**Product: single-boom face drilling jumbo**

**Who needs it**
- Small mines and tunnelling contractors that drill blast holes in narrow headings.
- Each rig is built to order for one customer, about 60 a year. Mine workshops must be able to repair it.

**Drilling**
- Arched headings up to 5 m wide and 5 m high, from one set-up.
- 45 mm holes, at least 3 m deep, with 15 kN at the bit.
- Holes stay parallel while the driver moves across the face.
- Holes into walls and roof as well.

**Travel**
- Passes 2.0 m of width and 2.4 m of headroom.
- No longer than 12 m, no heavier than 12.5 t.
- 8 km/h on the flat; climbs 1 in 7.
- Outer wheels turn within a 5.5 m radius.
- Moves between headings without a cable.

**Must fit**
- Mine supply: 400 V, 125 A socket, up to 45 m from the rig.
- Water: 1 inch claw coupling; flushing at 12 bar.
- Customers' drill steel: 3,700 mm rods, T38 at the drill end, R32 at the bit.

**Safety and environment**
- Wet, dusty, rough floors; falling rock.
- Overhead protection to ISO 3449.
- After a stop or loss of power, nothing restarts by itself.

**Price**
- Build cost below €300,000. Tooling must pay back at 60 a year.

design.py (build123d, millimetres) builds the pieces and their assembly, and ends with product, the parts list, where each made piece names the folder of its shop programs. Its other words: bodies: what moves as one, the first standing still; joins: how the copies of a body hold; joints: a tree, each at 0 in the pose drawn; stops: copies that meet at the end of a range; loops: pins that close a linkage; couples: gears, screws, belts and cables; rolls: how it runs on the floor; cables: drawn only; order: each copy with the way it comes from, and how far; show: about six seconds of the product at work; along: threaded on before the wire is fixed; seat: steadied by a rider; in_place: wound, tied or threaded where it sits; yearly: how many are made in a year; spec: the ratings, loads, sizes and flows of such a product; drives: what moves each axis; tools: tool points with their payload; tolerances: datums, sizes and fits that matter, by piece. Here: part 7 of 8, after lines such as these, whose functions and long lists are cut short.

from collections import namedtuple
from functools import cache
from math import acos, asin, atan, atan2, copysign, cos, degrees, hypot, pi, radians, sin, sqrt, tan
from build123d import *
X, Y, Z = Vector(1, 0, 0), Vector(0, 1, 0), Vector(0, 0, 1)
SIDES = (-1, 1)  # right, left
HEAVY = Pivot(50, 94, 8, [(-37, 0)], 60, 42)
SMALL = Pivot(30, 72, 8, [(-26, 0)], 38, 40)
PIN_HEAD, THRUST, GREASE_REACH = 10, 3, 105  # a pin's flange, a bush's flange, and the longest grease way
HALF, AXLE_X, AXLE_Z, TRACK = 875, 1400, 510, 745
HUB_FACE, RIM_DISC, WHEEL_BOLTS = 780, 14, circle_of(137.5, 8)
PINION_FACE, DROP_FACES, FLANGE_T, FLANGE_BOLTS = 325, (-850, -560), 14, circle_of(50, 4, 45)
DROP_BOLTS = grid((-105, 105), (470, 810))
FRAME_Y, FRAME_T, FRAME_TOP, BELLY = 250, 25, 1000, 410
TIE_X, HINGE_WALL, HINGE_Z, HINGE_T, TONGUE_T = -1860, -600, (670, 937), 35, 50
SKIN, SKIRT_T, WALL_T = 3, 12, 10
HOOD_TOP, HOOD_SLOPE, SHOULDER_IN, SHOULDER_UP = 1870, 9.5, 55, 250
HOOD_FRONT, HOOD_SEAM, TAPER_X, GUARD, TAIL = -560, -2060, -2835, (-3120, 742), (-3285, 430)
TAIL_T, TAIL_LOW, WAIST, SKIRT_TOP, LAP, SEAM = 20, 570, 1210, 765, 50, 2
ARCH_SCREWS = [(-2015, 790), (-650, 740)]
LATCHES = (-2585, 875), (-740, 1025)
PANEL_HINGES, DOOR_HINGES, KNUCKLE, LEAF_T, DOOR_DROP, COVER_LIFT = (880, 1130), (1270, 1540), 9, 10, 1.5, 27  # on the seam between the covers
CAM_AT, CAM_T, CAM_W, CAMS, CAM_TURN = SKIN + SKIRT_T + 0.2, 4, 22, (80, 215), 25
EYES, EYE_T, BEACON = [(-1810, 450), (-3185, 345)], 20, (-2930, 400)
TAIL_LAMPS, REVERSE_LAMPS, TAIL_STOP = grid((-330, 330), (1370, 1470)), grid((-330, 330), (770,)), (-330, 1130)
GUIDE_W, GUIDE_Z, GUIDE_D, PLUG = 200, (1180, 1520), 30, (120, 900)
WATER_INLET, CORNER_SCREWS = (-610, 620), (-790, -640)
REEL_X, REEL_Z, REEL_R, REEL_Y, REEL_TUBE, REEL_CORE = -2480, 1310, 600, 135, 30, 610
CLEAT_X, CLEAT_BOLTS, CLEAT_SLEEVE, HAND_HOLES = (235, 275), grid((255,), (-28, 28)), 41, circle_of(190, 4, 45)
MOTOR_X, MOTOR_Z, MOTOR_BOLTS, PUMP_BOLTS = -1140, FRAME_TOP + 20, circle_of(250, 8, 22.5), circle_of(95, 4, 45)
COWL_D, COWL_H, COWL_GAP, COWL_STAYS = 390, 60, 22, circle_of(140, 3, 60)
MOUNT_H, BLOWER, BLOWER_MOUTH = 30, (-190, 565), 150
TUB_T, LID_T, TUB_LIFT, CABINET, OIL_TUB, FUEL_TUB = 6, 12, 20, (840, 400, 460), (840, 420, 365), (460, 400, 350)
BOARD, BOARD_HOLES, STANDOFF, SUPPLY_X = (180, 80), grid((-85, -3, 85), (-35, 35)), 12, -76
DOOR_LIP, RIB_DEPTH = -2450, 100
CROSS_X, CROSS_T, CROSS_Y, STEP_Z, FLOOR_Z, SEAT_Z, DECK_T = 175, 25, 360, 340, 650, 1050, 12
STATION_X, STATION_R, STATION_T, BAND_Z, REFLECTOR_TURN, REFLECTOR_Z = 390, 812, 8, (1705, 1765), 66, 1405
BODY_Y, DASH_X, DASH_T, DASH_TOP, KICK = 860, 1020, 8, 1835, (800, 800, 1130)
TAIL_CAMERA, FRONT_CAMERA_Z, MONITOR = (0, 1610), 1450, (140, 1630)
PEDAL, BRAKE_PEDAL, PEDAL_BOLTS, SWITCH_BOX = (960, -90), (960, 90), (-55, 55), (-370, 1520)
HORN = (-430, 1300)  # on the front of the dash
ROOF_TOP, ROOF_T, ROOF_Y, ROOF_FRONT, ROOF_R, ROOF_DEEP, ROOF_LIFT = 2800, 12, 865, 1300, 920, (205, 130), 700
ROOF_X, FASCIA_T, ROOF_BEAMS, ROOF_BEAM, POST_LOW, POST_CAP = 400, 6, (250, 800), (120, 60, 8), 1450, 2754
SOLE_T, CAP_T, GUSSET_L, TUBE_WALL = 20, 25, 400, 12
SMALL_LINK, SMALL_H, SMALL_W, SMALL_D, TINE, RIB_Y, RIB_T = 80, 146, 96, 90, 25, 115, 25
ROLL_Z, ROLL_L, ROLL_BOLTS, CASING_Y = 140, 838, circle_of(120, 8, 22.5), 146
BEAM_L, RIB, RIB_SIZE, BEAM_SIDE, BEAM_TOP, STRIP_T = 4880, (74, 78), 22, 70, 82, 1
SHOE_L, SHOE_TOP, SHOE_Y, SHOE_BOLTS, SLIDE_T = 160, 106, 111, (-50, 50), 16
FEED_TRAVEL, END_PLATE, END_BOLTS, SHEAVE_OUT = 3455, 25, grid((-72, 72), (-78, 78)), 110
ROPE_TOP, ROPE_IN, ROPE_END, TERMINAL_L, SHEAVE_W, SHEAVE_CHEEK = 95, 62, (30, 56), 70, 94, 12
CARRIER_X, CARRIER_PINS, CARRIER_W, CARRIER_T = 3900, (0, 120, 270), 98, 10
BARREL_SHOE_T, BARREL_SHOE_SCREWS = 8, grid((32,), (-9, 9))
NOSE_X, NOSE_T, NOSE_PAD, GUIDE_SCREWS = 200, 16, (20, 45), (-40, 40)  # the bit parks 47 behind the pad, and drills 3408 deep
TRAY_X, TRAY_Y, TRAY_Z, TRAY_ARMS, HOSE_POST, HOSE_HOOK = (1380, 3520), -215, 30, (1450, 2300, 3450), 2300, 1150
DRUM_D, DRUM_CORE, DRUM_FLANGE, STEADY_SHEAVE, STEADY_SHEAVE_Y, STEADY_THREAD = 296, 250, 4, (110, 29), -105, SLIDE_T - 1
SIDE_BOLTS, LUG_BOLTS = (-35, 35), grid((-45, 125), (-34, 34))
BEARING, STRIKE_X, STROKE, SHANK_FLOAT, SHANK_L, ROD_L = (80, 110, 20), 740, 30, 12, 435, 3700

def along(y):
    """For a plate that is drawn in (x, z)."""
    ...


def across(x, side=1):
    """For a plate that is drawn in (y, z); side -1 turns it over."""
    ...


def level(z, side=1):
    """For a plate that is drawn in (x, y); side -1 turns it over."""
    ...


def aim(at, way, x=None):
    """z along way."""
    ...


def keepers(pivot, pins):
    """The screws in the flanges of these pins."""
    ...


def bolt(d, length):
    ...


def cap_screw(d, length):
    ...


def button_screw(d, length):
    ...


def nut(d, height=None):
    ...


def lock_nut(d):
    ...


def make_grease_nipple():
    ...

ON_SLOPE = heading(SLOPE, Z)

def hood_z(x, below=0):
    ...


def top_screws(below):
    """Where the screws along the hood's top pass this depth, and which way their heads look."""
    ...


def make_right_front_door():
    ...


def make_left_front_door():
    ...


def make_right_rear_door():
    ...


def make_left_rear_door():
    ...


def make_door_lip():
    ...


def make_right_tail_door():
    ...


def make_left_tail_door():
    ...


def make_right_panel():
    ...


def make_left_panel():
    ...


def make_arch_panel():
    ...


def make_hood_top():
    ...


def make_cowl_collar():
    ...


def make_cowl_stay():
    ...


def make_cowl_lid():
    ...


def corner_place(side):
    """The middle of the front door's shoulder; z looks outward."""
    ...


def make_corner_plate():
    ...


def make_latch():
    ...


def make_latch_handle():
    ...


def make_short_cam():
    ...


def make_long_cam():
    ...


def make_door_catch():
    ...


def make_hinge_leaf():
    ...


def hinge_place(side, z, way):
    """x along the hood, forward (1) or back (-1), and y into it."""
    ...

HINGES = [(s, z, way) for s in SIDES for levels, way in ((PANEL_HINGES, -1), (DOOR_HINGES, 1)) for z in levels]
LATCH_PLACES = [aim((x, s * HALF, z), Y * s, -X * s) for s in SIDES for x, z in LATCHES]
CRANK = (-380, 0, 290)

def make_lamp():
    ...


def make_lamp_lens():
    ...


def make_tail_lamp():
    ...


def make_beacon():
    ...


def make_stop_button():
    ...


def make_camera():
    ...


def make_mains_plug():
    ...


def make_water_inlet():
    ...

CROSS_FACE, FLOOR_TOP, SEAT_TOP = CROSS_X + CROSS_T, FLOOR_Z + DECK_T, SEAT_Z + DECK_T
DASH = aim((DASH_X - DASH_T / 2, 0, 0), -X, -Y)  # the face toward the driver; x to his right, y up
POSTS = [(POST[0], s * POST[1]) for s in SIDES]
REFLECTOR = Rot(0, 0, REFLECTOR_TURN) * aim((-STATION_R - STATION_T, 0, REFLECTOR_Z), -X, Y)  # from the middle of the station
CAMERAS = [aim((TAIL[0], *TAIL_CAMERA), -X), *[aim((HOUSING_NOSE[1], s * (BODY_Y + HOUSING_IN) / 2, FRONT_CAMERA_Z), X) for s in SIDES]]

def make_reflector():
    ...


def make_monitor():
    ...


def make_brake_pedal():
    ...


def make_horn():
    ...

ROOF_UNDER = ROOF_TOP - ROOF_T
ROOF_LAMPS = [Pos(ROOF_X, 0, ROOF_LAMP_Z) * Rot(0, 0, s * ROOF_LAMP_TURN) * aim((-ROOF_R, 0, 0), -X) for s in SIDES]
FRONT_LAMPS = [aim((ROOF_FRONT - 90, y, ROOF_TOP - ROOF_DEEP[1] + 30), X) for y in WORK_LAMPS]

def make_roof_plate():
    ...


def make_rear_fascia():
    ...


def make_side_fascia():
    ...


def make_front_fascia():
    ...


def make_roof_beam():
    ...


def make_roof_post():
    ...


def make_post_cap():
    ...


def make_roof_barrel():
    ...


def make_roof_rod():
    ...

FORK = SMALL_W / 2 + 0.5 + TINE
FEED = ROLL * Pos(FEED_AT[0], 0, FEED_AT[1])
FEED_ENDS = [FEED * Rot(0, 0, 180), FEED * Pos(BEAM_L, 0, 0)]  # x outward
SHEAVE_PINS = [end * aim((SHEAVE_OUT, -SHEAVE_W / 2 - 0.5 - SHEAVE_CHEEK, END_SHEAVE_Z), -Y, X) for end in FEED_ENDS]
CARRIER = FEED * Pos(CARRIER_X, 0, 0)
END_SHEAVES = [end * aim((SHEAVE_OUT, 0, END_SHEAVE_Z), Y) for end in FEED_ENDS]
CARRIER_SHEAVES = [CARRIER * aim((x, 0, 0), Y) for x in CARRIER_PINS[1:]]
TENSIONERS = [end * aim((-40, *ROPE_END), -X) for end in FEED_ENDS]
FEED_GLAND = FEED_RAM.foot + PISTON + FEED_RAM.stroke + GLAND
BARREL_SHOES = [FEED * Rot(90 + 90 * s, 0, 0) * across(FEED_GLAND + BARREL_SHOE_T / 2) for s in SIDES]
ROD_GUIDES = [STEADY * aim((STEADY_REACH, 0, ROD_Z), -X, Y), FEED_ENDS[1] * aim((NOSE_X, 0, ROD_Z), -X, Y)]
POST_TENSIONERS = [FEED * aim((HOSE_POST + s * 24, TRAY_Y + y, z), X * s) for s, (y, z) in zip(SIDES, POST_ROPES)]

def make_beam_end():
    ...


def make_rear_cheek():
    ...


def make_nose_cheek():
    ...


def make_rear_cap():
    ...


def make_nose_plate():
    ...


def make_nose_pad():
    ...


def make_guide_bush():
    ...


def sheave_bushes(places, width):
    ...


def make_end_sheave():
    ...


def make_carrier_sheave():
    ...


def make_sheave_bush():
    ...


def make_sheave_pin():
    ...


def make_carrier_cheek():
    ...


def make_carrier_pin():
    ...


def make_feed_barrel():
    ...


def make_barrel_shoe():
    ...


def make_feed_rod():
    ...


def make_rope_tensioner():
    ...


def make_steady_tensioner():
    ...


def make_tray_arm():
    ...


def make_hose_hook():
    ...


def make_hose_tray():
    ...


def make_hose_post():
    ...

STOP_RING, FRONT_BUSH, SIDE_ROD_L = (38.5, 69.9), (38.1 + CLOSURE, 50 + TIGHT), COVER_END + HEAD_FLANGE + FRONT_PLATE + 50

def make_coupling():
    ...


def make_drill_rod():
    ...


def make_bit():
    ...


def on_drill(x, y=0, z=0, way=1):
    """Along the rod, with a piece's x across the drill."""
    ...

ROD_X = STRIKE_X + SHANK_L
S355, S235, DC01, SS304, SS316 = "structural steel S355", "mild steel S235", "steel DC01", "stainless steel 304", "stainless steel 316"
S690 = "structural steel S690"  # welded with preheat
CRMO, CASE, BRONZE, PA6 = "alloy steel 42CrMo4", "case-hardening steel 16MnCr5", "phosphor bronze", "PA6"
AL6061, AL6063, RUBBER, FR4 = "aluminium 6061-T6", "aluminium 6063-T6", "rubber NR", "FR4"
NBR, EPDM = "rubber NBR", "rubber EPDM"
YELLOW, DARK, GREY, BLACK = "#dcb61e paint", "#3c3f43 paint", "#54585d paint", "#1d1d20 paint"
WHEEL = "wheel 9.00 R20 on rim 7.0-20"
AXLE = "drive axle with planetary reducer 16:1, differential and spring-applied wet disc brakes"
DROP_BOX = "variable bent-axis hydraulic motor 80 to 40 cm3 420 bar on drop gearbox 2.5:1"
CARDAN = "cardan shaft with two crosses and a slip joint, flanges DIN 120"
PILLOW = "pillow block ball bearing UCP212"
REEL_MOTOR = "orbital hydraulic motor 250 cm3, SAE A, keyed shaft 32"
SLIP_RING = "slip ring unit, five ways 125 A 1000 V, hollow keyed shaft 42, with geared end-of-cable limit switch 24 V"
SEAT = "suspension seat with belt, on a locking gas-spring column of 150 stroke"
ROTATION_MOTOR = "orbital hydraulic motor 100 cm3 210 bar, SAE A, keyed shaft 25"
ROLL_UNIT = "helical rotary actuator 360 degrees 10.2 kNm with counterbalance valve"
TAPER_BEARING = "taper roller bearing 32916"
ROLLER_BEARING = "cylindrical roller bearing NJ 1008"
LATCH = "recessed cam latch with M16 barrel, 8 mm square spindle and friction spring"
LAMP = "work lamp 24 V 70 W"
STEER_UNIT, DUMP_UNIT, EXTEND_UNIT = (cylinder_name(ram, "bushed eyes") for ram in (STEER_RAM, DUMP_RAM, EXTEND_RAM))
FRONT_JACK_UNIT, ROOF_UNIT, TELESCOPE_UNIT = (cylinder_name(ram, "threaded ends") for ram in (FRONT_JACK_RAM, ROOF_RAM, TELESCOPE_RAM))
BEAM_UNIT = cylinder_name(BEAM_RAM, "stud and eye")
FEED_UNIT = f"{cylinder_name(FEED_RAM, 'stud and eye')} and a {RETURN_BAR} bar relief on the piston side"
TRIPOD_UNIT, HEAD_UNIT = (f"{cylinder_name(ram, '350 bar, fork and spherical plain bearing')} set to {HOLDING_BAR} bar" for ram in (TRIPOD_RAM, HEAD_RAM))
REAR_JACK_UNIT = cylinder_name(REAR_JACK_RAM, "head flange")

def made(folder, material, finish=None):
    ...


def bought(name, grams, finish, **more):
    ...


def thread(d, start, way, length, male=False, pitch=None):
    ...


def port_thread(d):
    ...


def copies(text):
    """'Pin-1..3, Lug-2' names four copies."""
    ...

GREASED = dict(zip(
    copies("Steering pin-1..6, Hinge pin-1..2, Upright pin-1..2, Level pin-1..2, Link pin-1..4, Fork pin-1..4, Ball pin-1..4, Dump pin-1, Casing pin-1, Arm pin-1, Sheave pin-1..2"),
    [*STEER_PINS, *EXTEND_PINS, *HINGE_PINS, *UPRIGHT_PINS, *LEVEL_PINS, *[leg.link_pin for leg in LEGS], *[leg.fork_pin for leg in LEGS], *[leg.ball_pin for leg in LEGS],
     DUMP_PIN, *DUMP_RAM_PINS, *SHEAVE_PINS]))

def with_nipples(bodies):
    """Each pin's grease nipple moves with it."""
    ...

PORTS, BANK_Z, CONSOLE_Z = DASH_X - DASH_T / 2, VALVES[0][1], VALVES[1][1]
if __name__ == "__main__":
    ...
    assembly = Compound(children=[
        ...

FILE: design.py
        *[CARRIER * aim((x, 0, 0), Y) * make_carrier_pin() for x in CARRIER_PINS],  # Carrier pin
        *[place * make_carrier_sheave() for place in CARRIER_SHEAVES],  # Carrier sheave
        *[place * make_sheave_bush() for place in sheave_bushes(CARRIER_SHEAVES, CARRIER_W)],  # Sheave bush
        FEED * aim((0, 0, 0), X, Y) * make_feed_barrel(),  # Feed barrel-1
        CARRIER * aim((0, 0, 0), X, Y) * make_feed_rod(),  # Feed rod-1
        *[place * make_barrel_shoe() for place in BARREL_SHOES],  # Barrel shoe
        *[place * Pos(u, v, BARREL_SHOE_T / 2) * cap_screw(6, 16) for place in BARREL_SHOES for u, v in BARREL_SHOE_SCREWS],  # Cap screw M6x16
        CARRIER * along((CARRIER_W + 1 + CARRIER_T) / 2) * make_carrier_cheek(),  # Carrier cheek-2
        FEED_ENDS[0] * across(END_PLATE / 2) * make_beam_end(),  # Beam end-1
        *[FEED_ENDS[0] * along(s * (SHEAVE_W + 1 + SHEAVE_CHEEK) / 2) * make_rear_cheek() for s in SIDES],  # Rear cheek
        FEED_ENDS[0] * across(NOSE_X + 4) * make_rear_cap(),  # Rear cap-1
        TENSIONERS[0] * make_rope_tensioner(),  # Rope tensioner-1
        FEED_ENDS[0] * aim((END_PLATE, *ROPE_END), X) * lock_nut(12),  # Lock nut M12-1
        FEED_ENDS[1] * across(END_PLATE / 2) * make_beam_end(),  # Beam end-2
        *[FEED_ENDS[1] * along(s * (SHEAVE_W + 1 + SHEAVE_CHEEK) / 2) * make_nose_cheek() for s in SIDES],  # Nose cheek
        FEED_ENDS[1] * across(NOSE_X + NOSE_T / 2) * make_nose_plate(),  # Nose plate-1
        ROD_GUIDES[1] * make_guide_bush(),  # Guide bush-2
        *[ROD_GUIDES[1] * Pos(u, 0, 20) * cap_screw(6, 30) for u in GUIDE_SCREWS],  # Cap screw M6x30
        TENSIONERS[1] * make_rope_tensioner(),  # Rope tensioner-2
        FEED_ENDS[1] * aim((END_PLATE, *ROPE_END), X) * lock_nut(12),  # Lock nut M12-2
        FEED_ENDS[1] * aim((NOSE_X + NOSE_T, 0, NOSE_PAD[0]), X) * make_nose_pad(),  # Nose pad-1
        *[end * aim((END_PLATE, y, z), X) * cap_screw(12, 50) for end in FEED_ENDS for y, z in END_BOLTS],  # Cap screw M12x50
        *[place * make_end_sheave() for place in END_SHEAVES],  # End sheave
        *[place * make_sheave_bush() for place in sheave_bushes(END_SHEAVES, SHEAVE_W)],  # Sheave bush
        *[pin * make_sheave_pin() for pin in SHEAVE_PINS],  # Sheave pin
        *[place * bolt(8, 20) for place in keepers(SMALL, SHEAVE_PINS)],  # Bolt M8x20
        FEED * make_hose_tray(),  # Hose tray-1
        *[FEED * Pos(x, 0, 0) * make_tray_arm() for x in TRAY_ARMS],  # Tray arm
        FEED * Pos(0, TRAY_Y, 0) * across(HOSE_POST) * make_hose_post(),  # Hose post-1
        *[place * make_steady_tensioner() for place in POST_TENSIONERS],  # Steady tensioner
        *[place * aim((0, 0, z), Z * s) * nut(8) for place in POST_TENSIONERS for z, s in ((-20, 1), (-28, -1))],  # Nut M8
        FEED * Pos(HOSE_HOOK, 0, 0) * make_hose_hook(),  # Hose hook-1
        *[FEED * aim((x + u, -BEAM_SIDE - 6, 0), -Y) * bolt(10, 16) for x in (*TRAY_ARMS, HOSE_HOOK) for u in SIDE_BOLTS],  # Bolt M10x16
        on_drill(ROD_X - 95) * make_coupling(),  # Coupling-1
        on_drill(ROD_X) * make_drill_rod(),  # Drill rod-1
        on_drill(ROD_X + ROD_L - 70) * make_bit(),  # Bit-1
        # Roof
        *[Pos(x, y, FLOOR_TOP) * make_roof_barrel() for x, y in POSTS],  # Roof barrel
        *[Pos(x, y, POST_CAP - DECK_T) * make_roof_rod() for x, y in POSTS],  # Roof rod
        *[aim((x, y, FLOOR_Z), -Z) * lock_nut(24) for x, y in POSTS],  # Lock nut M24
        level(ROOF_TOP - ROOF_T / 2) * make_roof_plate(),  # Roof plate-1
        *[Pos(x, y, POST_LOW) * make_roof_post() for x, y in POSTS],  # Roof post
        *[Pos(x, y, POST_CAP - DECK_T / 2) * make_post_cap() for x, y in POSTS],  # Post cap
        *[aim((x, 0, ROOF_UNDER - ROOF_BEAM[1] / 2), Y, X) * make_roof_beam() for x in ROOF_BEAMS],  # Roof beam
        Pos(ROOF_X, 0, ROOF_UNDER) * make_rear_fascia(),  # Rear fascia-1
        *[along(s * (ROOF_Y - FASCIA_T / 2)) * make_side_fascia() for s in SIDES],  # Side fascia
        across(ROOF_FRONT - 95) * make_front_fascia(),  # Front fascia-1
        *[place * make_lamp() for place in ROOF_LAMPS + FRONT_LAMPS],  # Lamp
        *[place * make_lamp_lens() for place in ROOF_LAMPS + FRONT_LAMPS],  # Lamp lens
        *[place * aim((0, 0, -FASCIA_T - 0.05), -Z) * lock_nut(10) for place in ROOF_LAMPS],  # Lock nut M10
        *[Pos(x, y, POST_CAP) * lock_nut(24) for x, y in POSTS],  # Lock nut M24
        # Hood and lamps
        make_right_panel(),  # Right panel-1
        make_left_panel(),  # Left panel-1
        *[along(s * (HALF - SKIN / 2)) * make_arch_panel() for s in SIDES],  # Arch panel
        *[aim((x, s * HALF, z), Y * s) * button_screw(10, 12) for s in SIDES for x, z in ARCH_SCREWS],  # Button screw M10x12
        *[hinge_place(s, z + LEAF_T, way) * make_hinge_leaf() for s, z, way in HINGES],  # Hinge leaf
        *[place * make_latch() for place in LATCH_PLACES],  # Latch
        *[place * make_latch_handle() for place in LATCH_PLACES],  # Latch handle
        *[place * aim((0, 0, -SKIN), -Z) * nut(16, 8) for place in LATCH_PLACES[::2]],  # Thin nut M16
        *[place * Pos(0, 0, -CAM_AT - CAM_T / 2) * Rot(0, 0, 180) * make_short_cam() for place in LATCH_PLACES[::2]],  # Short cam
        *[place * Pos(0, 0, -CAM_AT - CAM_T / 2) * make_long_cam() for place in LATCH_PLACES[1::2]],  # Long cam
        *[place * aim((0, 0, -CAM_AT - CAM_T), -Z) * cap_screw(6, 8) for place in LATCH_PLACES],  # Cap screw M6x8
        *[across(LATCHES[1][0], -s) * make_door_catch() for s in SIDES],  # Door catch
        aim((WATER_INLET[0], SKIN - HALF, WATER_INLET[1]), -Y) * make_water_inlet(),  # Water inlet-1
        make_right_front_door(),  # Right front door-1
        corner_place(-1) * Pos(0, 0, 3) * make_corner_plate(),  # Corner plate-1
        *[corner_place(-1) * Pos(x, 0, -SKIN) * Rot(180, 0, 0) * button_screw(6, 10) for x in CORNER_SCREWS],  # Button screw M6x10
        make_left_front_door(),  # Left front door-1
        make_right_rear_door(),  # Right rear door-1
        make_left_rear_door(),  # Left rear door-1
        *[Pos(DOOR_LIP, 0, WAIST) * along(s * (HALF - 1.5 * SKIN)) * make_door_lip() for s in SIDES],  # Door lip
        make_right_tail_door(),  # Right tail door-1
        make_left_tail_door(),  # Left tail door-1
        make_hood_top(),  # Hood top-1
        Pos(MOTOR_X, 0, HOOD_TOP) * make_cowl_collar(),  # Cowl collar-1
        *[Pos(MOTOR_X + x, y, HOOD_TOP) * make_cowl_stay() for x, y in COWL_STAYS],  # Cowl stay
        aim((MOTOR_X, 0, HOOD_TOP + COWL_H + COWL_GAP + 65), -Z) * make_cowl_lid(),  # Cowl lid-1
        *[aim(at, way) * button_screw(10, 16) for at, way in top_screws(0)],  # Button screw M10x16
        aim((*BEACON, hood_z(BEACON[0])), ON_SLOPE) * Pos(0, 0, -2 * SKIN) * make_beacon(),  # Beacon-1
        *[aim((TAIL[0], y, z), -X) * make_lamp() for y, z in REVERSE_LAMPS],  # Lamp
        *[aim((TAIL[0], y, z), -X) * make_lamp_lens() for y, z in REVERSE_LAMPS],  # Lamp lens
        *[aim((TAIL[0], y, z), -X) * make_tail_lamp() for y, z in TAIL_LAMPS],  # Tail lamp
        aim((TAIL[0], *TAIL_STOP), -X) * make_stop_button(),  # Stop button-3
        aim((TAIL[0], *PLUG), -X, -Y) * make_mains_plug(),  # Mains plug-1
        Pos(STATION_X, 0, 0) * REFLECTOR * make_reflector(),  # Reflector-1
        Pos(STATION_X, 0, 0) * REFLECTOR * aim((0, 0, -STATION_T - 0.05), -Z) * lock_nut(10),  # Lock nut M10-3
        # Brake pedal, cameras and their monitor, and the horn
        aim((*BRAKE_PEDAL, FLOOR_TOP), Z, Y) * make_brake_pedal(),  # Brake pedal-1
        *[Pos(BRAKE_PEDAL[0], BRAKE_PEDAL[1] + u, FLOOR_TOP + 12) * bolt(8, 20) for u in PEDAL_BOLTS],  # Bolt M8x20
        *[place * make_camera() for place in CAMERAS],  # Camera
        DASH * Pos(-MONITOR[0], MONITOR[1]) * make_monitor(),  # Monitor-1
        DASH * aim((-MONITOR[0], MONITOR[1], -DASH_T - 0.05), -Z) * lock_nut(10),  # Lock nut M10-4
        aim((PORTS + DASH_T, *HORN), X) * make_horn(),  # Horn-1
        # Grease nipples; the carrier's sheaves, shut in the beam, are packed with grease between their bushes
        *[pin * Pos(0, 0, PIN_HEAD) * make_grease_nipple() for pin in GREASED.values()],  # Grease nipple
    ])

product = {
    "name": "Single-boom face drilling jumbo",
    "yearly": 60,
    "pieces": {
        "Rear side": made("rear_side", S355, DARK),
        "Hinge wall": made("hinge_wall", S355, DARK),
        "Frame tie": made("frame_tie", S355, DARK),
        "Hinge plate": made("hinge_plate", S355, DARK),
        "Hinge web": made("hinge_web", S355, DARK),
        "Steering stop": made("steering_stop", S355, DARK),
        "Lock lug": made("lock_lug", S355, DARK),
        "Stowing lug": made("stowing_lug", S355, DARK),
        "Lock tongue": made("lock_tongue", S355, DARK),
        "Lock bar": made("lock_bar", S355, "#c0281e paint"),
        "Lock pin": bought("clevis pin 24 x 80, 42CrMo4, with cross hole", 320, "zinc steel"),
        "Spring clip": bought("R-clip of 4 mm spring wire, for pins of 20 to 25", 15, "zinc steel", flexible=True, material="spring steel"),
        "Neck web": made("neck_web", S355, DARK),
        "Rear steering lug": made("rear_steering_lug", S355, DARK),
        "Motor deck": made("motor_deck", S355, DARK),
        "Reel pad": made("reel_pad", S355, DARK),
        "Reel bracket": made("reel_bracket", S355, DARK),
        "Tail plate": made("tail_plate", S235, DARK),
        "Bay floor": made("bay_floor", S355, DARK),
        "Belly plate": made("belly_plate", S355, DARK),
        "Battery shelf": made("battery_shelf", S235, DARK),
        "Battery frame": made("battery_frame", S235, DARK),
        "Mid bulkhead": made("mid_bulkhead", S235, DARK),
        "Front bulkhead": made("front_bulkhead", S235, YELLOW),
        "Wheel arch": made("wheel_arch", S235, DARK),
        "Wing deck": made("wing_deck", S235, DARK),
        "Right skirt": made("right_skirt", S235, DARK),
        "Left skirt": made("left_skirt", S235, DARK),
        "Arch skirt": made("arch_skirt", S235, DARK),
        "Hood frame": made("hood_frame", S235, DARK),
        "Hood rib": made("hood_rib", S355, DARK),
        "Hood strip": made("hood_strip", S235, DARK),
        "Bay wall": made("bay_wall", S235, DARK),
        "Hinge bracket": made("hinge_bracket", S235, DARK),
        "Right guard": made("right_guard", S235, GREY),
        "Left guard": made("left_guard", S235, GREY),
        "Lifting eye": made("lifting_eye", S355, GREY),
        "Cable guide": made("cable_guide", S235, GREY),
        "Drop box": bought(DROP_BOX, 105000, BLACK,
            threads=[thread(16, (HINGE_WALL - FRAME_T, y, z - AXLE_Z), -X, 35) for y, z in DROP_BOLTS]),
        "Drop box shaft": bought(DROP_BOX, 12000, "blackened steel",
            threads=[thread(10, (x, y, z), -X * s, FLANGE_T) for x, s in zip(DROP_FACES, SIDES) for y, z in FLANGE_BOLTS]),
        "Axle": bought(AXLE, 215000, BLACK),
        "Axle pinion": bought(AXLE, 9000, "blackened steel",
            threads=[thread(10, (PINION_FACE, y, z), -X, FLANGE_T) for y, z in FLANGE_BOLTS]),
        "Axle hub": bought(AXLE, 38000, "#a9adb0 paint",
            threads=[thread(20, (x, y, HUB_FACE), -Z, 30) for x, y in WHEEL_BOLTS]),
        "Axle hanger": made("axle_hanger", S355, DARK),
        "Axle bush": made("axle_bush", BRONZE),
        "Grease nipple": bought("flush grease nipple DIN 3405 M10 x 1", 5, "zinc steel",
            threads=[thread(10, (0, 0, 0), -Z, 6, True, 1)]),
        "Rear cardan": bought("short cardan shaft, flanges DIN 120", 9000, BLACK),
        "Steering barrel": bought(STEER_UNIT, 16000, BLACK),
        "Steering rod": bought(STEER_UNIT, 9000, "chrome"),
        "Steering pin": made("steering_pin", CRMO, "zinc steel"),
        "Cross plate": made("cross_plate", S355, DARK),
        "Front side": made("front_side", S355, DARK),
        "Front belly plate": made("front_belly_plate", S355, DARK),
        "Hinge tongue": made("hinge_tongue", S355, DARK),
        "Front steering lug": made("front_steering_lug", S355, DARK),
        "Axle seat": made("axle_seat", S355, DARK),
        "Boom bracket": made("boom_bracket", S355, YELLOW),
        "Beam sole": made("beam_sole", S355, DARK),
        "Beam tube": made("beam_tube", S355, DARK),
        "Beam tube end": made("beam_tube_end", S355, DARK),
        "Floor": made("floor", S235, YELLOW),
        "Hinge gusset": made("hinge_gusset", S355, YELLOW),
        "Front skirt": made("front_skirt", S235, DARK),
        "Step": made("step", S235, DARK),
        "Post sleeve": made("post_sleeve", S355, YELLOW),
        "Lower wall": made("lower_wall", S235, YELLOW),
        "Seat deck": made("seat_deck", S235, YELLOW),
        "Station wall": made("station_wall", S235, YELLOW),
        "Station band": made("station_band", S235, YELLOW),
        "Dash": made("dash", S235, YELLOW),
        "Foot well": made("foot_well", S235, YELLOW),
        "Housing inner side": made("housing_inner_side", S235, YELLOW),
        "Mudguard": made("mudguard", S235, BLACK),
        "Housing cover": made("housing_cover", S235, YELLOW),
        "Housing side": made("housing_side", S235, YELLOW),
        "Mudguard lip": made("mudguard_lip", S235, BLACK),
        "Big bush": made("big_bush", BRONZE),
        "Hinge pin": made("hinge_pin", CRMO, "zinc steel"),
        "Cardan input": bought(CARDAN, 7000, BLACK),
        "Cardan cross": bought(CARDAN, 1500, "steel"),
        "Cardan sleeve": bought(CARDAN, 3000, BLACK),
        "Cardan slip": bought(CARDAN, 2500, BLACK),
        "Cardan output": bought(CARDAN, 12000, BLACK),
        "Rim": bought(WHEEL, 42000, "#a9adb0 paint"),
        "Tyre": bought(WHEEL, 68000, "black rubber",
            material="rubber"),
        "Rear jack barrel": bought(REAR_JACK_UNIT, 21000, BLACK),
        "Rear jack rod": bought(REAR_JACK_UNIT, 11000, "chrome",
            threads=[thread(24, (0, 0, 0), Z, 24, True)]),
        "Jack foot": made("jack_foot", S355, DARK),
        "Beam barrel": bought(BEAM_UNIT, 9000, BLACK,
            threads=[thread(24, (0, 0, 0), -Z, CAP_T, True, 1.5)]),
        "Beam rod": bought(BEAM_UNIT, 8000, "chrome"),
        "Jack sleeve": made("jack_sleeve", S355, BLACK),
        "Jack cap": made("jack_cap", S355, BLACK),
        "Jack beam": made("jack_beam", S355, BLACK),
        "Front jack barrel": bought(FRONT_JACK_UNIT, 14000, BLACK,
            threads=[thread(24, (0, 0, 0), -Z, CAP_T, True, 1.5)]),
        "Front jack rod": bought(FRONT_JACK_UNIT, 11000, "chrome",
            threads=[thread(24, (0, 0, 0), Z, 40, True)]),
        "Jack leg": made("jack_leg", S355, BLACK),
        "Leg sole": made("leg_sole", S355, BLACK),
        "Beam pin": made("beam_pin", CRMO, "zinc steel"),
        "Diesel": bought("four-cylinder air-cooled diesel 58 kW at 2300 rpm with starter, alternator, lagged catalyser and silencer", 330000, "#6f757a paint",
            threads=[thread(12, (CRANK[0], y, CRANK[2] + z), X, 25) for y, z in PUMP_BOLTS]),
        "Travel pump": bought("variable piston pump 40 cm3 420 bar with charge pump and flushing valve, and gear pump 22 cm3 for steering, brakes, jacks and reel", 25000, BLACK),
        "Engine mount": bought("rubber mount 50 x 30, M10 stud and M10 thread", 150, "black rubber",
            threads=[thread(10, (0, 0, 0), -Z, 18, True), thread(10, (0, 0, MOUNT_H), -Z, 18)]),
        "Engine cover": made("engine_cover", DC01, DARK),
        "Intake duct": made("intake_duct", DC01, DARK),
        "Duct floor": made("duct_floor", DC01, DARK),
        "Oil cooler": bought("air-blast oil cooler 0.35 kW/K with bypass, thermostat and fan 24 V 8 A", 17000, BLACK),
        "Brake valve": bought("reverse-modulating brake valve, pilot operated, with charging valve, accumulator 1.4 l and parking solenoid 24 V", 14000, BLACK),
        "Fuel tank": made("fuel_tank", S235, YELLOW),
        "Fuel tank end": made("fuel_tank_end", S235, YELLOW),
        "Fuel tank lid": made("fuel_tank_lid", S235, YELLOW),
        "Drain valve": bought("drain valve M16 x 1.5 with seal", 60, "brass",
            threads=[thread(16, (0, 0, 0), -Z, TUB_T, True, 1.5)]),
        "Hatch gasket": made("hatch_gasket", NBR, "black rubber"),
        "Hatch cover": made("hatch_cover", S235, YELLOW),
        "Filler": bought("weld-on filler neck 50 with strainer and vented bayonet cap", 450, "steel",
            material=S235),
        "Fuel cock": bought("fuel cock with dip tube", 250, "brass",
            threads=[thread(24, (0, 0, 0), -Z, 12, True, 1.5)]),
        "Isolator": bought("battery isolator 24 V 250 A with fuses 250 A and 60 A", 900, "#d0202a plastic",
            threads=[thread(10, (0, 0, 0), -Z, 15, True)]),
        "Battery": bought("lead battery 12 V 70 Ah", 18000, "black plastic"),
        "Battery clamp": made("battery_clamp", S235, DARK),
        "Main motor": bought("close-coupled pump motor 55 kW 400 V 1480 rpm, upright, with splined hollow shaft and SAE pump face", 400000, "#3d6fa0 paint",
            threads=[thread(12, (x, y, -30), Z, 25) for x, y in PUMP_BOLTS]),
        "Drilling pumps": bought("triple pump: piston 100 cm3 230 bar with summing power regulator for percussion, feed and boom, gear 52 cm3 for rotation, gear 8 cm3 for damping", 45000, BLACK),
        "Oil tank": made("oil_tank", S235, YELLOW),
        "Tank end": made("tank_end", S235, YELLOW),
        "Tank baffle": made("tank_baffle", S235, YELLOW),
        "Suction spigot": made("suction_spigot", S235, YELLOW),
        "Oil tank lid": made("oil_tank_lid", S235, YELLOW),
        "Return filter": bought("tank-top return filter 330 l/min 20 um with flange seal, SAE 1 1/2 inlet, bypass, clogging switch and down pipe", 7500, BLACK),
        "Oil sensor": bought("oil level and temperature switch 24 V, with float and probe on a 280 stem", 600, "brass",
            threads=[thread(24, (0, 0, 0), -Z, 12, True, 1.5)]),
        "Cabinet": made("cabinet", S235, "#c9ccc8 paint"),
        "Cabinet end": made("cabinet_end", S235, "#c9ccc8 paint"),
        "Door frame": made("door_frame", S235, "#c9ccc8 paint"),
        "Small gland": bought("cable gland M20 x 1.5, IP68, with insert for 8 to 14 mm", 40, "brass",
            threads=[thread(20, (0, 0, 0), -Z, 8, True, 1.5)]),
        "Large gland": bought("cable gland M50 x 1.5, IP68, for 37 mm", 300, "brass",
            threads=[thread(50, (0, 0, 0), -Z, 14, True, 1.5)]),
        "Twin gland": bought("cable gland M50 x 1.5, IP68, with insert for two of 12 mm", 320, "brass",
            threads=[thread(50, (0, 0, 0), -Z, 14, True, 1.5)]),
        "Gland nut": bought("gland lock nut M50 x 1.5", 45, "brass",
            threads=[thread(50, (0, 0, 0), Z, 6, False, 1.5)]),
        "Earth stud": bought("earth stud M10 with nuts and toothed washers", 60, "brass",
            threads=[thread(10, (0, 0, 0), -Z, 20, True)]),
        "Contactor": bought("contactor 80 A AC-3, coil 24 V 0.4 A, with a break contact for interlocking", 1900, "grey plastic"),
        "Main breaker": bought("motor circuit breaker 125 A with overload, phase sequence and earth fault relay, undervoltage release and auxiliary contact", 3500, "black plastic"),
        "Transformer": bought("transformer 1.5 kVA with battery charger 24 V 25 A", 19000, "#5b6066 paint"),
        "Starter timer": bought("star-delta timing relay 24 V, 1 to 30 s, 50 ms dwell", 150, "grey plastic"),
        "Safety relay": bought("emergency stop safety relay 24 V, two channels, monitored manual reset, three contacts 6 A, PL e", 300, "#e0c020 plastic"),
        "Start relay": bought("starter solenoid relay 24 V 70 A, coil 0.3 A", 150, "black plastic"),
        "Transformer breaker": bought("transformer circuit breaker 400 V 4 A", 300, "grey plastic"),
        "Auxiliary breaker": bought("motor circuit breaker 400 V 16 A", 350, "grey plastic"),
        "Board pillar": bought("hexagon pillar M3 x 12, male and female", 3, "brass",
            threads=[thread(3, (0, 0, 0), -Z, TUB_T, True), thread(3, (0, 0, STANDOFF), -Z, 8)]),
        "Relay board": made("relay_board", FR4),
        "Cabinet door": made("cabinet_door", DC01, "#c9ccc8 paint"),
        "Door gasket": made("door_gasket", EPDM, "black rubber"),

        "Breaker handle": bought("door-coupling rotary handle IP65 with shaft, door interlock and padlock hasp", 450, "#d0202a plastic",
            threads=[thread(16, (0, 0, 0), -Z, 16, True)]),
        "Water booster": bought("water booster pump 16 bar 1.1 l/s with 4 kW 400 V motor, thermal cut-out, flow switch and tube oil cooler", 72000, "#3d6fa0 paint"),
        "Compressor": bought("piston compressor 7 bar 4.4 l/s with 3 kW 400 V motor, thermal cut-out and lubricator", 62000, "#6f757a paint"),
        "Reel shaft": made("reel_shaft", S355, YELLOW),
        "Reel cheek": made("reel_cheek", S235, YELLOW),
        "Reel drum": made("reel_drum", S235, YELLOW),
        "Reel rim": made("reel_rim", S235, YELLOW),
        "Trailing cable": bought("mining trailing cable 37 mm, 60 m, wound", 135000, "black rubber"),
        "Reel bearing": bought(PILLOW, 3600, "#2d5a8c paint"),
        "Cable cleat": bought("strain-relief cable clamp for 37 mm cable, with rubber liner and inlet sleeve", 600, "aluminium",
            threads=[thread(8, (x, y, 4 - REEL_Y), Z, 20) for x, y in CLEAT_BOLTS]),
        "Reel bearing ring": bought(PILLOW, 1200, "steel"),
        "Reel motor": bought(REEL_MOTOR, 8000, BLACK),
        "Reel motor shaft": bought(REEL_MOTOR, 900, "steel"),
        "Slip ring": bought(SLIP_RING, 11000, "#8a8f94 paint"),
        "Slip ring shaft": bought(SLIP_RING, 900, "steel"),
        "Floor mat": made("floor_mat", RUBBER, "black rubber"),
        "Seat base": bought(SEAT, 16000, BLACK),
        "Seat": bought(SEAT, 26000, "black rubber"),
        "Camera": bought("wide-angle vehicle camera 24 V 2 W, 130 degrees, IP69K, with hollow M10 stud", 300, "black plastic",
            threads=[thread(10, (0, 0, 0), -Z, 10, True)]),
        "Monitor": bought("7 inch monitor 24 V 8 W for three cameras, IP67, with hollow M10 stud", 900, "black plastic",
            threads=[thread(10, (0, 0, 0), -Z, 22, True)]),
        "Horn": bought("disc horn 24 V 2 A, 112 dB(A), IP67, with M10 stud", 350, "black plastic",
            threads=[thread(10, (0, 0, 0), -Z, DASH_T, True)]),
        "Valve bank": bought("eight-section directional valve 250 bar with hand levers and a relief in each section", 33000, "#23262b paint"),
        "Drilling valve": bought("drilling control valve 250 bar for feed, rotation and percussion, with collaring and anti-jamming stages, reducing valves and three gauges", 24000, "#23262b paint"),
        "Flushing valve": bought("two-way ball valve block 25 bar for water and air, with hand levers", 3000, "brass"),
        "Steering unit": bought("hydrostatic steering unit with wheel", 9000, "black plastic"),
        "Pedal": bought("rocker pedal with pilot valve for forward and reverse, spring-centred", 3500, "black plastic"),
        "Brake pedal": bought("brake pedal with pilot valve", 3000, "black plastic"),
        "Switch box": bought("switch box 24 V 6 A with key, light switch with horn push, and buttons for starter, brake off, park, pump on, pump off and reset", 900, "#23262b plastic",
            threads=[thread(10, (0, 0, 0), -Z, 10, True)]),
        "Extinguisher": bought("powder extinguisher 3 kg in its bracket", 5500, "#b01218 paint"),
        "Stop button": bought("emergency stop button, two break contacts, 24 V 6 A", 250, "#d0202a plastic",
            threads=[thread(10, (0, 0, 0), -Z, 10, True)]),
        "Boom plate": made("boom_plate", S355, YELLOW),
        "Main lug": made("main_lug", S355, YELLOW),
        "Plate rib": made("plate_rib", S355, YELLOW),
        "Swing stop": made("swing_stop", S355, YELLOW),
        "Lug web": made("lug_web", S355, YELLOW),
        "Small lug": made("small_lug", S355, YELLOW),
        "Cylinder link": made("cylinder_link", CRMO, YELLOW),
        "Small bush": made("small_bush", BRONZE),
        "Link pin": made("link_pin", CRMO),
        "Cross link": made("cross_link", CRMO, YELLOW),
        "Upright pin": made("upright_pin", CRMO, "zinc steel"),
        "Outer tube": made("outer_tube", S690, YELLOW),
        "Boom end": made("boom_end", S355, YELLOW),
        "Boom cheek": made("boom_cheek", S355, YELLOW),
        "Boom doubler": made("boom_doubler", S355, YELLOW),
        "Mouth plate": made("mouth_plate", S355, YELLOW),
        "Saddle": made("saddle", S355, YELLOW),
        "Anchor cheek": made("anchor_cheek", S355, YELLOW),
        "Anchor lug": made("anchor_lug", S355, YELLOW),
        "Hose guide": made("hose_guide", S235, YELLOW),
        "Telescope barrel": bought(TELESCOPE_UNIT, 28000, BLACK,
            threads=[thread(24, (0, 0, 0), -Z, 62, True)]),
        "Telescope rod": bought(TELESCOPE_UNIT, 35000, "chrome",
            threads=[thread(24, (0, 0, 0), Z, 62, True)]),
        "Inner tube": made("inner_tube", S355, "#b9bdc2 paint"),
        "Boom hood": made("boom_hood", S355, YELLOW),
        "Boom hood top": made("boom_hood_top", S355, YELLOW),
        "Wear pad": made("wear_pad", BRONZE),
        "Level pin": made("level_pin", CRMO, "zinc steel"),
        "Head plate": made("head_plate", S355, YELLOW),
        "Tripod barrel": bought(TRIPOD_UNIT, 62000, BLACK),
        "Tripod rod": bought(TRIPOD_UNIT, 62000, "chrome",
            threads=[thread(8, (FORK, 0, HEAVY.spots[0][0]), -X, TINE)]),
        "Tripod ball": bought(TRIPOD_UNIT, 1100, "steel"),
        "Head barrel": bought(HEAD_UNIT, 35000, BLACK),
        "Head rod": bought(HEAD_UNIT, 26000, "chrome",
            threads=[thread(8, (FORK, 0, HEAVY.spots[0][0]), -X, TINE)]),
        "Head ball": bought(HEAD_UNIT, 1100, "steel"),
        "Fork pin": made("fork_pin", CRMO),
        "Ball pin": made("ball_pin", CRMO),
        "Roll housing": bought(ROLL_UNIT, 118000, YELLOW),
        "Roll shaft": bought(ROLL_UNIT, 70000, "steel",
            threads=[thread(16, (ROLL_L, y, z), -X, 35) for y, z in ROLL_BOLTS]),
        "Casing plate": made("casing_plate", S355, YELLOW),
        "Casing cheek": made("casing_cheek", S355, YELLOW),
        "Holder box": made("holder_box", S355, YELLOW),
        "Holder cheek": made("holder_cheek", S355, YELLOW),
        "Dump boss": made("dump_boss", S355, YELLOW),
        "Holder seat": made("holder_seat", S355, YELLOW),
        "Hose arm": made("hose_arm", S235, YELLOW),
        "Holder lug": made("holder_lug", S355, YELLOW),
        "Extension barrel": bought(EXTEND_UNIT, 20000, BLACK),
        "Extension rod": bought(EXTEND_UNIT, 17000, "chrome"),
        "Slide shoe": made("slide_shoe", AL6063, "anodised aluminium"),
        "Slide pad": made("slide_pad", PA6, "natural plastic"),
        "Dump pin": made("dump_pin", CRMO, "zinc steel"),
        "Dump barrel": bought(DUMP_UNIT, 24500, BLACK),
        "Dump rod": bought(DUMP_UNIT, 12400, "chrome"),
        "Casing pin": made("casing_pin", CRMO, "zinc steel"),
        "Arm pin": made("arm_pin", CRMO, "zinc steel"),
        "Feed beam": made("feed_beam", AL6063, "aluminium"),
        "Wear strip": made("wear_strip", SS304, "stainless steel"),
        "Lug seat": made("lug_seat", S355, YELLOW),
        "Feed lug": made("feed_lug", S355, YELLOW),
        "Nut bar": made("nut_bar", S355, "zinc steel"),
        "Feed buffer": bought("polyurethane buffer 25 x 20 with M6 stud", 20, "black plastic",
            threads=[thread(6, (0, 0, 0), -Z, 7, True)]),
        "Diamond pin": bought("diamond locating dowel pin 10 x 20, press-fit shank s6, relieved half 9.97 over its lands, hardened and ground", 10, "steel"),
        "Gear housing": made("gear_housing", CRMO, BLACK),
        "Chuck": made("chuck", CASE),
        "Chuck bearing cup": bought(TAPER_BEARING, 220, "steel"),
        "Chuck bearing cone": bought(TAPER_BEARING, 330, "steel"),
        "Driver": made("driver", BRONZE),
        "Chuck bush": made("chuck_bush", BRONZE),
        "Rotation motor": bought(ROTATION_MOTOR, 7000, BLACK),
        "Rotation motor shaft": bought(ROTATION_MOTOR, 700, "steel"),
        "Pinion": made("pinion", CASE),
        "Pinion bearing": bought(ROLLER_BEARING, 100, "steel"),
        "Pinion bearing ring": bought(ROLLER_BEARING, 130, "steel"),
        "Bearing shim": bought("bearing shim 102 x 110, chosen from 0.6 to 1.4", 10, "steel"),
        "Gear cover": made("gear_cover", CRMO, BLACK),
        "Middle housing": made("middle_housing", CRMO, BLACK),
        "Damper liner": made("damper_liner", BRONZE),
        "Damper piston": made("damper_piston", CRMO),
        "Accumulator": bought("diaphragm accumulator 0.16 l 250 bar, nitrogen", 3000, "#34373b paint",
            threads=[port_thread(24)]),
        "Small elbow": bought("swivel elbow M10 x 1 with seal", 30, "zinc steel",
            threads=[port_thread(10)]),
        "Drill cylinder": made("drill_cylinder", CRMO, BLACK),
        "Impact piston": made("impact_piston", CRMO),
        "Rear guide": made("rear_guide", BRONZE),
        "Front guide": made("front_guide", BRONZE),
        "Rear seal housing": made("rear_seal_housing", CRMO),
        "Rear seal": bought("twin rod seal 36 x 44 x 16, polyurethane", 12, "#2a6fb0 plastic",
            material="TPU"),
        "Front seal housing": made("front_seal_housing", CRMO),
        "Front seal": bought("twin rod seal 45 x 53 x 16, polyurethane", 15, "#2a6fb0 plastic",
            material="TPU"),
        "Valve plunger": made("valve_plunger", CRMO),
        "Bias pin": made("bias_pin", CRMO),
        "Large plug": bought("taper plug DIN 906 M20 x 1.5", 22, "zinc steel",
            threads=[port_thread(20)]),
        "Medium plug": bought("taper plug DIN 906 M16 x 1.5", 14, "zinc steel",
            threads=[port_thread(16)]),
        "Small plug": bought("taper plug DIN 906 M10 x 1", 5, "zinc steel",
            threads=[port_thread(10)]),
        "Back head": made("back_head", CRMO, BLACK),
        "Oil elbow": bought("swivel elbow M24 x 1.5 with seal, 315 bar", 190, "zinc steel",
            threads=[port_thread(24)]),
        "Side rod": bought(f"waisted stud bolt M16 x {SIDE_ROD_L}, class 10.9, rolled threads", 1050, "blackened steel",
            threads=[thread(16, (0, 0, 0), Z, 45, True), thread(16, (0, 0, SIDE_ROD_L), -Z, 95, True)]),
        "Side nut": bought("all-metal lock nut ISO 7042 M16, class 10", 38, "zinc steel",
            threads=[thread(16, (0, 0, 0), Z, 16.4)]),
        "Shank": bought("shank adapter 38 x 435, T38, eight splines", 3700, "steel",
            threads=[thread(38, (0, 0, SHANK_L), -Z, 95, True, 15.63)]),
        "Front head": made("front_head", CRMO, BLACK),
        "Front plate": made("front_plate", S355, BLACK),
        "Front bush": made("front_bush", BRONZE),
        "Flushing head": made("flushing_head", SS316),
        "Cup seal": bought("cup seal 38 x 46 x 12, polyurethane", 10, "#2a6fb0 plastic",
            material="TPU"),
        "Water elbow": bought("long stainless swivel elbow M16 x 1.5 with sealing cone", 110, "stainless steel",
            threads=[port_thread(16)]),
        "Stop ring": made("stop_ring", CRMO),
        "Cradle": made("cradle", AL6061, "anodised aluminium"),
        "Rope block": made("rope_block", S355, "zinc steel"),
        "Eye bolt": bought("eye bolt DIN 580 M8", 60, "zinc steel",
            threads=[thread(8, (0, 0, 0), -Z, 13, True)]),
        "Rope terminal": bought("swaged terminal for 10 mm wire rope, stud M12 x 18", 110, "steel",
            threads=[thread(12, (0, 0, 0), -Z, 18, True)]),
        "Steady slide": made("steady_slide", S355, YELLOW),
        "Steady": made("steady", S355, YELLOW),
        "Guide bush": made("guide_bush", CRMO, "blackened steel"),
        "Steady sheave": made("steady_sheave", PA6, "natural plastic"),
        "Steady pin": bought(f"shoulder screw ISO 7379 20 x 30, M16, its thread cut to {STEADY_THREAD}", 180, "steel",
            threads=[thread(16, (0, 0, 0), -Z, STEADY_THREAD, True)]),
        "Drum slide": made("drum_slide", S355, YELLOW),
        "Hose drum": made("hose_drum", PA6, "black plastic"),
        "Drum pin": bought("shoulder screw 20 x 220, M16", 650, "steel",
            threads=[thread(16, (0, 0, 0), -Z, SLIDE_T, True)]),
        "Tie bar": made("tie_bar", S355, BLACK),
        "Carrier cheek": made("carrier_cheek", BRONZE),
        "Carrier pin": made("carrier_pin", CRMO, "zinc steel"),
        "Carrier sheave": made("carrier_sheave", S355, "zinc steel"),
        "Sheave bush": made("sheave_bush", BRONZE),
        "Feed barrel": bought(FEED_UNIT, 27000, BLACK,
            threads=[thread(24, (0, 0, 0), -Z, END_PLATE, True, 1.5), *[thread(6, (s * u, v, FEED_GLAND), -Z, 14) for u, v in BARREL_SHOE_SCREWS for s in SIDES]]),
        "Barrel shoe": made("barrel_shoe", AL6061),
        "Feed rod": bought(FEED_UNIT, 34000, "chrome"),
        "Beam end": made("beam_end", S355, YELLOW),
        "Rear cheek": made("rear_cheek", S355, YELLOW),
        "Rear cap": made("rear_cap", S355, YELLOW),
        "Rope tensioner": bought("swaged swivel terminal for 10 mm wire rope, stud M12 x 85 with hexagon end", 190, "steel",
            threads=[thread(12, (0, 0, 0), -Z, 85, True)]),
        "Nose cheek": made("nose_cheek", S355, YELLOW),
        "Nose plate": made("nose_plate", S355, YELLOW),
        "Nose pad": bought("rubber buffer 125 x 45 with M16 stud", 1200, "black rubber",
            threads=[thread(16, (0, 0, 0), -Z, NOSE_T, True)]),
        "End sheave": made("end_sheave", S355, "zinc steel"),
        "Sheave pin": made("sheave_pin", CRMO, "zinc steel"),
        "Hose tray": made("hose_tray", S235, "#a5a9ad paint"),
        "Tray arm": made("tray_arm", S235, YELLOW),
        "Hose post": made("hose_post", S235, YELLOW),
        "Steady tensioner": bought("swaged terminal for 6 mm wire rope, stud M8 x 50", 50, "steel",
            threads=[thread(8, (0, 0, 0), -Z, 50, True)]),
        "Hose hook": made("hose_hook", S235, YELLOW),
        "Coupling": bought("coupling sleeve T38, 55 x 190", 1900, "blackened steel",
            threads=[thread(38, (0, 0, 0), Z, 190, False, 15.63)]),
        "Drill rod": bought("drifter rod T38, hexagon 35, R32, 3700 long", 27000, "blackened steel",
            threads=[thread(38, (0, 0, 0), Z, 95, True, 15.63), thread(32, (0, 0, ROD_L), -Z, 70, True, 12.7)]),
        "Bit": bought("button bit 45, R32", 800, "#c9a227 paint",
            threads=[thread(32, (0, 0, 0), Z, 70, False, 12.7)]),
        "Roof barrel": bought(ROOF_UNIT, 9000, BLACK,
            threads=[thread(24, (0, 0, 0), -Z, 44, True)]),
        "Roof rod": bought(ROOF_UNIT, 11000, "chrome",
            threads=[thread(24, (0, 0, 0), Z, 44, True)]),
        "Roof plate": made("roof_plate", S355, BLACK),
        "Roof post": made("roof_post", S355, BLACK),
        "Post cap": made("post_cap", S355, BLACK),
        "Roof beam": made("roof_beam", S355, BLACK),
        "Rear fascia": made("rear_fascia", S355, BLACK),
        "Side fascia": made("side_fascia", S355, BLACK),
        "Front fascia": made("front_fascia", S355, BLACK),
        "Lamp": bought(LAMP, 900, "black plastic",
            threads=[thread(10, (0, 0, 0), -Z, 20, True)]),
        "Lamp lens": bought(LAMP, 150, "#fffdf0 plastic"),
        "Right panel": made("right_panel", DC01, YELLOW),
        "Left panel": made("left_panel", DC01, YELLOW),
        "Arch panel": made("arch_panel", DC01, YELLOW),
        "Hinge leaf": made("hinge_leaf", S235, YELLOW),
        "Latch": bought(LATCH, 450, "black plastic",
            threads=[thread(16, (0, 0, 0), -Z, SKIN + SKIRT_T, True)]),
        "Latch handle": bought(LATCH, 70, "black plastic",
            threads=[thread(6, (0, 0, 0.2 - CAM_AT - CAM_T), Z, 9)]),
        "Short cam": made("short_cam", S235, "zinc steel"),
        "Long cam": made("long_cam", S235, "zinc steel"),
        "Door catch": made("door_catch", S235, YELLOW),
        "Water inlet": bought("claw coupling 1 inch with ball valve", 350, "#3d7fd0 paint",
            threads=[thread(24, (0, 0, 0), -Z, 12, True, 1.5)]),
        "Right front door": made("right_front_door", DC01, YELLOW),
        "Door lip": made("door_lip", DC01, YELLOW),
        "Corner plate": made("corner_plate", S235, "#9aa0a6 paint"),
        "Left front door": made("left_front_door", DC01, YELLOW),
        "Right rear door": made("right_rear_door", DC01, YELLOW),
        "Left rear door": made("left_rear_door", DC01, YELLOW),
        "Right tail door": made("right_tail_door", DC01, YELLOW),
        "Left tail door": made("left_tail_door", DC01, YELLOW),
        "Hood top": made("hood_top", DC01, YELLOW),
        "Cowl collar": made("cowl_collar", DC01, YELLOW),
        "Cowl stay": made("cowl_stay", S235, YELLOW),
        "Cowl lid": made("cowl_lid", DC01, YELLOW),
        "Beacon": bought("amber flashing beacon 24 V 10 W", 400, "#f07818 plastic",
            threads=[thread(10, (0, 0, 0), -Z, 10, True)]),
        "Tail lamp": bought("red LED lamp 24 V 3 W", 200, "#d0202a plastic",
            threads=[thread(10, (0, 0, 0), -Z, 10, True)]),
        "Reflector": bought("red reflector 70 x 120 with M10 stud", 90, "#d0202a plastic",
            threads=[thread(10, (0, 0, 0), -Z, 20, True)]),
        "Mains plug": bought("mining plug 125 A 1000 V in its holder", 3000, "#26282b plastic",
            threads=[thread(10, (0, 0, 0), -Z, 10, True)]),
        **{f"Bolt {size}": {"bought": f"ISO4017 {size}"} for size in "M8x12 M8x16 M8x20 M8x25 M8x35 M8x200 M10x16 M10x20 M10x25 M10x35 M12x35 M12x40 M16x40 M16x50 M16x55 M16x60 M20x40 M20x65 M20x70".split()},
        **{f"Cap screw {size}": {"bought": f"ISO4762 {size}"} for size in "M3x8 M6x8 M6x16 M6x30 M8x16 M8x20 M8x25 M10x25 M10x35 M10x70 M12x30 M12x50".split()},
        **{f"Lock nut {size}": {"bought": f"ISO7040 {size}"} for size in "M10 M12 M24".split()},
        **{f"Dowel {size}": {"bought": f"ISO2338 {size}"} for size in "8x20 10x20 16x32".split()},
        **{f"O-ring {size}": {"bought": f"ORING {size}"} for size in "26x2.5 45x3 67x3".split()},
        "Nut M8": {"bought": "ISO4032 M8"},
        "Thin nut M16": {"bought": "ISO4035 M16"},
        **{f"Button screw {size}": {"bought": f"ISO7380 {size}"} for size in "M6x10 M10x12 M10x16".split()},
    },
    "bodies": with_nipples({
        "rear": copies("Rear side-1..2, Hinge wall-1, Frame tie-1, Hinge plate-1..4, "
            "Hinge web-1..4, Steering stop-1..2, Lock lug-1..2, Stowing lug-1..2, Lock bar-1, Lock pin-1..2, Spring clip-1..2, Tank baffle-1, Cap screw M10x25-17..20, "
            "Safety relay-1, Start relay-1, Camera-1, Rear steering lug-1..4, Motor deck-1, Reel pad-1..2, "
            "Reel bracket-1..2, Tail plate-1, Bay floor-1..2, Belly plate-1, Battery shelf-1, Battery frame-1, Mid bulkhead-1..2, "
            "Front bulkhead-1, Wheel arch-1..2, Wing deck-1..2, Right skirt-1, Left skirt-1, Arch skirt-1..2, Hood frame-1, "
            "Right guard-1, Left guard-1, Lifting eye-1..4, Cable guide-1, Drop box-1, Bolt M16x50-1..12, Axle hanger-1..2, "
            "Axle bush-1..2, Steering pin-1..2, Bolt M8x25-1..2, Hinge pin-1..2, Bolt M10x25-1..12, Rear jack barrel-1..2, "
            "Bolt M12x35-1..8, Diesel-1, Travel pump-1, Bolt M12x40-1..8, Bolt M10x35-1..4, Fuel tank-1, Fuel tank end-1..2, "
            "Hood rib-1..2, Hood strip-1..2, Bay wall-1, Hinge bracket-1..8, Dowel 8x20-1..8, Grease nipple-1..2, Engine mount-1..4, "
            "Engine cover-1, Intake duct-1, Duct floor-1, Bolt M8x12-1..6, Oil cooler-1, Brake valve-1, Cap screw M8x25-1..6, "
            "Fuel tank lid-1, Fuel cock-1, Bolt M10x20-1..4, Isolator-1, Bolt M10x16-1..9, Battery-1..2, "
            "Battery clamp-1, Bolt M8x200-1..2, Main motor-1, Drilling pumps-1, Bolt M16x40-1..8, Oil tank-1, Tank end-1..2, "
            "Suction spigot-1, Oil tank lid-1, Return filter-1, Oil sensor-1, Drain valve-1..2, Hatch gasket-1..2, Hatch cover-1..2, "
            "Filler-1..2, Cap screw M8x20-1..12, Cabinet-1, Cabinet end-1..2, Door frame-1, Small gland-1..10, Large gland-1..2, "
            "Twin gland-1, Gland nut-1..3, Contactor-1..4, Main breaker-1, Transformer-1, Starter timer-1, Transformer breaker-1, "
            "Auxiliary breaker-1, Cap screw M6x16-1..22, Earth stud-1, Board pillar-1..6, Relay board-1, Cap screw M3x8-1..6, "
            "Door gasket-1, Cabinet door-1, Breaker handle-1, Thin nut M16-1, Cap screw M8x16-1..10, Water booster-1, Compressor-1, "
            "Reel bearing-1..2, Bolt M16x50-13..16, Reel motor-1, Slip ring-1, Cap screw M12x30-1..4, Arch panel-1..2, "
            "Button screw M10x12-1..4, Latch-2, Latch-4, Water inlet-1, Door lip-1..2, Right rear door-1, Left rear door-1, "
            "Right tail door-1, Left tail door-1, Hood top-1, Cowl collar-1, Cowl stay-1..3, Cowl lid-1, Button screw M10x16-1..14, "
            "Beacon-1, Lamp-6..7, Lamp lens-6..7, Tail lamp-1..4, Stop button-3, Mains plug-1"),
        "right panel": copies("Right panel-1, Hinge leaf-1..2, Latch-1, Thin nut M16-2"),
        "left panel": copies("Left panel-1, Hinge leaf-5..6, Latch-3, Thin nut M16-3"),
        "right door": copies("Right front door-1, Hinge leaf-3..4, Door catch-1, Corner plate-1, Button screw M6x10-1..2"),
        "left door": copies("Left front door-1, Hinge leaf-7..8, Door catch-2"),
        "right panel latch": copies("Latch handle-1, Short cam-1, Cap screw M6x8-1"),
        "right door latch": copies("Latch handle-2, Long cam-1, Cap screw M6x8-2"),
        "left panel latch": copies("Latch handle-3, Short cam-2, Cap screw M6x8-3"),
        "left door latch": copies("Latch handle-4, Long cam-2, Cap screw M6x8-4"),
        "drive shaft": copies("Drop box shaft-1, Axle pinion-1, Rear cardan-1, Cap screw M10x25-1..12, Cardan input-1"),
        "rear axle": copies("Axle-1"),
        "right rear wheel": copies("Axle hub-1, Rim-1, Tyre-1, Bolt M20x40-1..8"),
        "left rear wheel": copies("Axle hub-2, Rim-2, Tyre-2, Bolt M20x40-9..16"),
        "right steering barrel": copies("Steering barrel-1"),
        "left steering barrel": copies("Steering barrel-2"),
        "right steering rod": copies("Steering rod-1"),
        "left steering rod": copies("Steering rod-2"),
        "front": copies("Cross plate-1, Front side-1..2, Neck web-1, Lock tongue-1..2, Brake pedal-1, Bolt M8x20-9..10, Camera-2..3, Monitor-1, Lock nut M10-4, Horn-1, "
            "Front belly plate-1, Hinge tongue-1..2, Front steering lug-1..4, Axle seat-1..2, "
            "Boom bracket-1, Beam sole-1..2, Beam tube-1..2, Beam tube end-1..2, Floor-1, Hinge gusset-1..2, Front skirt-1..2, Step-1..2, "
            "Post sleeve-1..2, Lower wall-1..2, Seat deck-1, Station wall-1, Station band-1, Reflector-1, Lock nut M10-3, Dash-1, Housing inner side-1..2, "
            "Mudguard-1..2, Housing cover-1..2, Housing side-1..2, Mudguard lip-1..2, Big bush-1..2, Steering pin-3..4, Bolt M8x25-3..12, "
            "Axle-2, Bolt M20x65-1..4, Beam barrel-1..2, Floor mat-1, Seat base-1, Bolt M10x20-5..8, Valve bank-1..2, Steering unit-1, "
            "Foot well-1, Drilling valve-1, Flushing valve-1, Cap screw M8x16-11..12, Swing stop-1..2, "
            "Bolt M8x20-3..6, Pedal-1, Switch box-1, Extinguisher-1..2, Bolt M8x16-1..4, Stop button-1..2, Boom plate-1, Main lug-1..2, "
            "Plate rib-1..2, Lug web-1..2, Small lug-1..4, Link pin-1..2, Bolt M20x70-1..10, Upright pin-1, Bolt M10x35-5..6, "
            "Roof barrel-1..2, Lock nut M24-3..4"),
        "front shaft": copies("Axle pinion-2, Cardan output-1, Cap screw M10x25-13..16"),
        "right front wheel": copies("Axle hub-3, Rim-3, Tyre-3, Bolt M20x40-17..24"),
        "left front wheel": copies("Axle hub-4, Rim-4, Tyre-4, Bolt M20x40-25..32"),
        "rear cross": copies("Cardan cross-1"),
        "cardan sleeve": copies("Cardan sleeve-1"),
        "cardan slip": copies("Cardan slip-1"),
        "front cross": copies("Cardan cross-2"),
        "right rear jack": copies("Rear jack rod-1, Jack foot-1"),
        "left rear jack": copies("Rear jack rod-2, Jack foot-2"),
        "right jack beam": copies("Beam rod-1, Jack sleeve-1, Jack cap-1, Jack beam-1, Front jack barrel-1, Beam pin-1, Bolt M8x20-1"),
        "left jack beam": copies("Beam rod-2, Jack sleeve-2, Jack cap-2, Jack beam-2, Front jack barrel-2, Beam pin-2, Bolt M8x20-2"),
        "right front jack": copies("Front jack rod-1, Jack leg-1, Leg sole-1, Jack foot-3"),
        "left front jack": copies("Front jack rod-2, Jack leg-2, Leg sole-2, Jack foot-4"),
        "seat": copies("Seat-1"),
        "reel": copies("Reel shaft-1, Cable cleat-1, Cap screw M8x25-7..8, "
            "Reel cheek-1..2, Reel drum-1, Reel rim-1..2, Trailing cable-1, Reel bearing ring-1..2, Reel motor shaft-1, "
            "Slip ring shaft-1"),
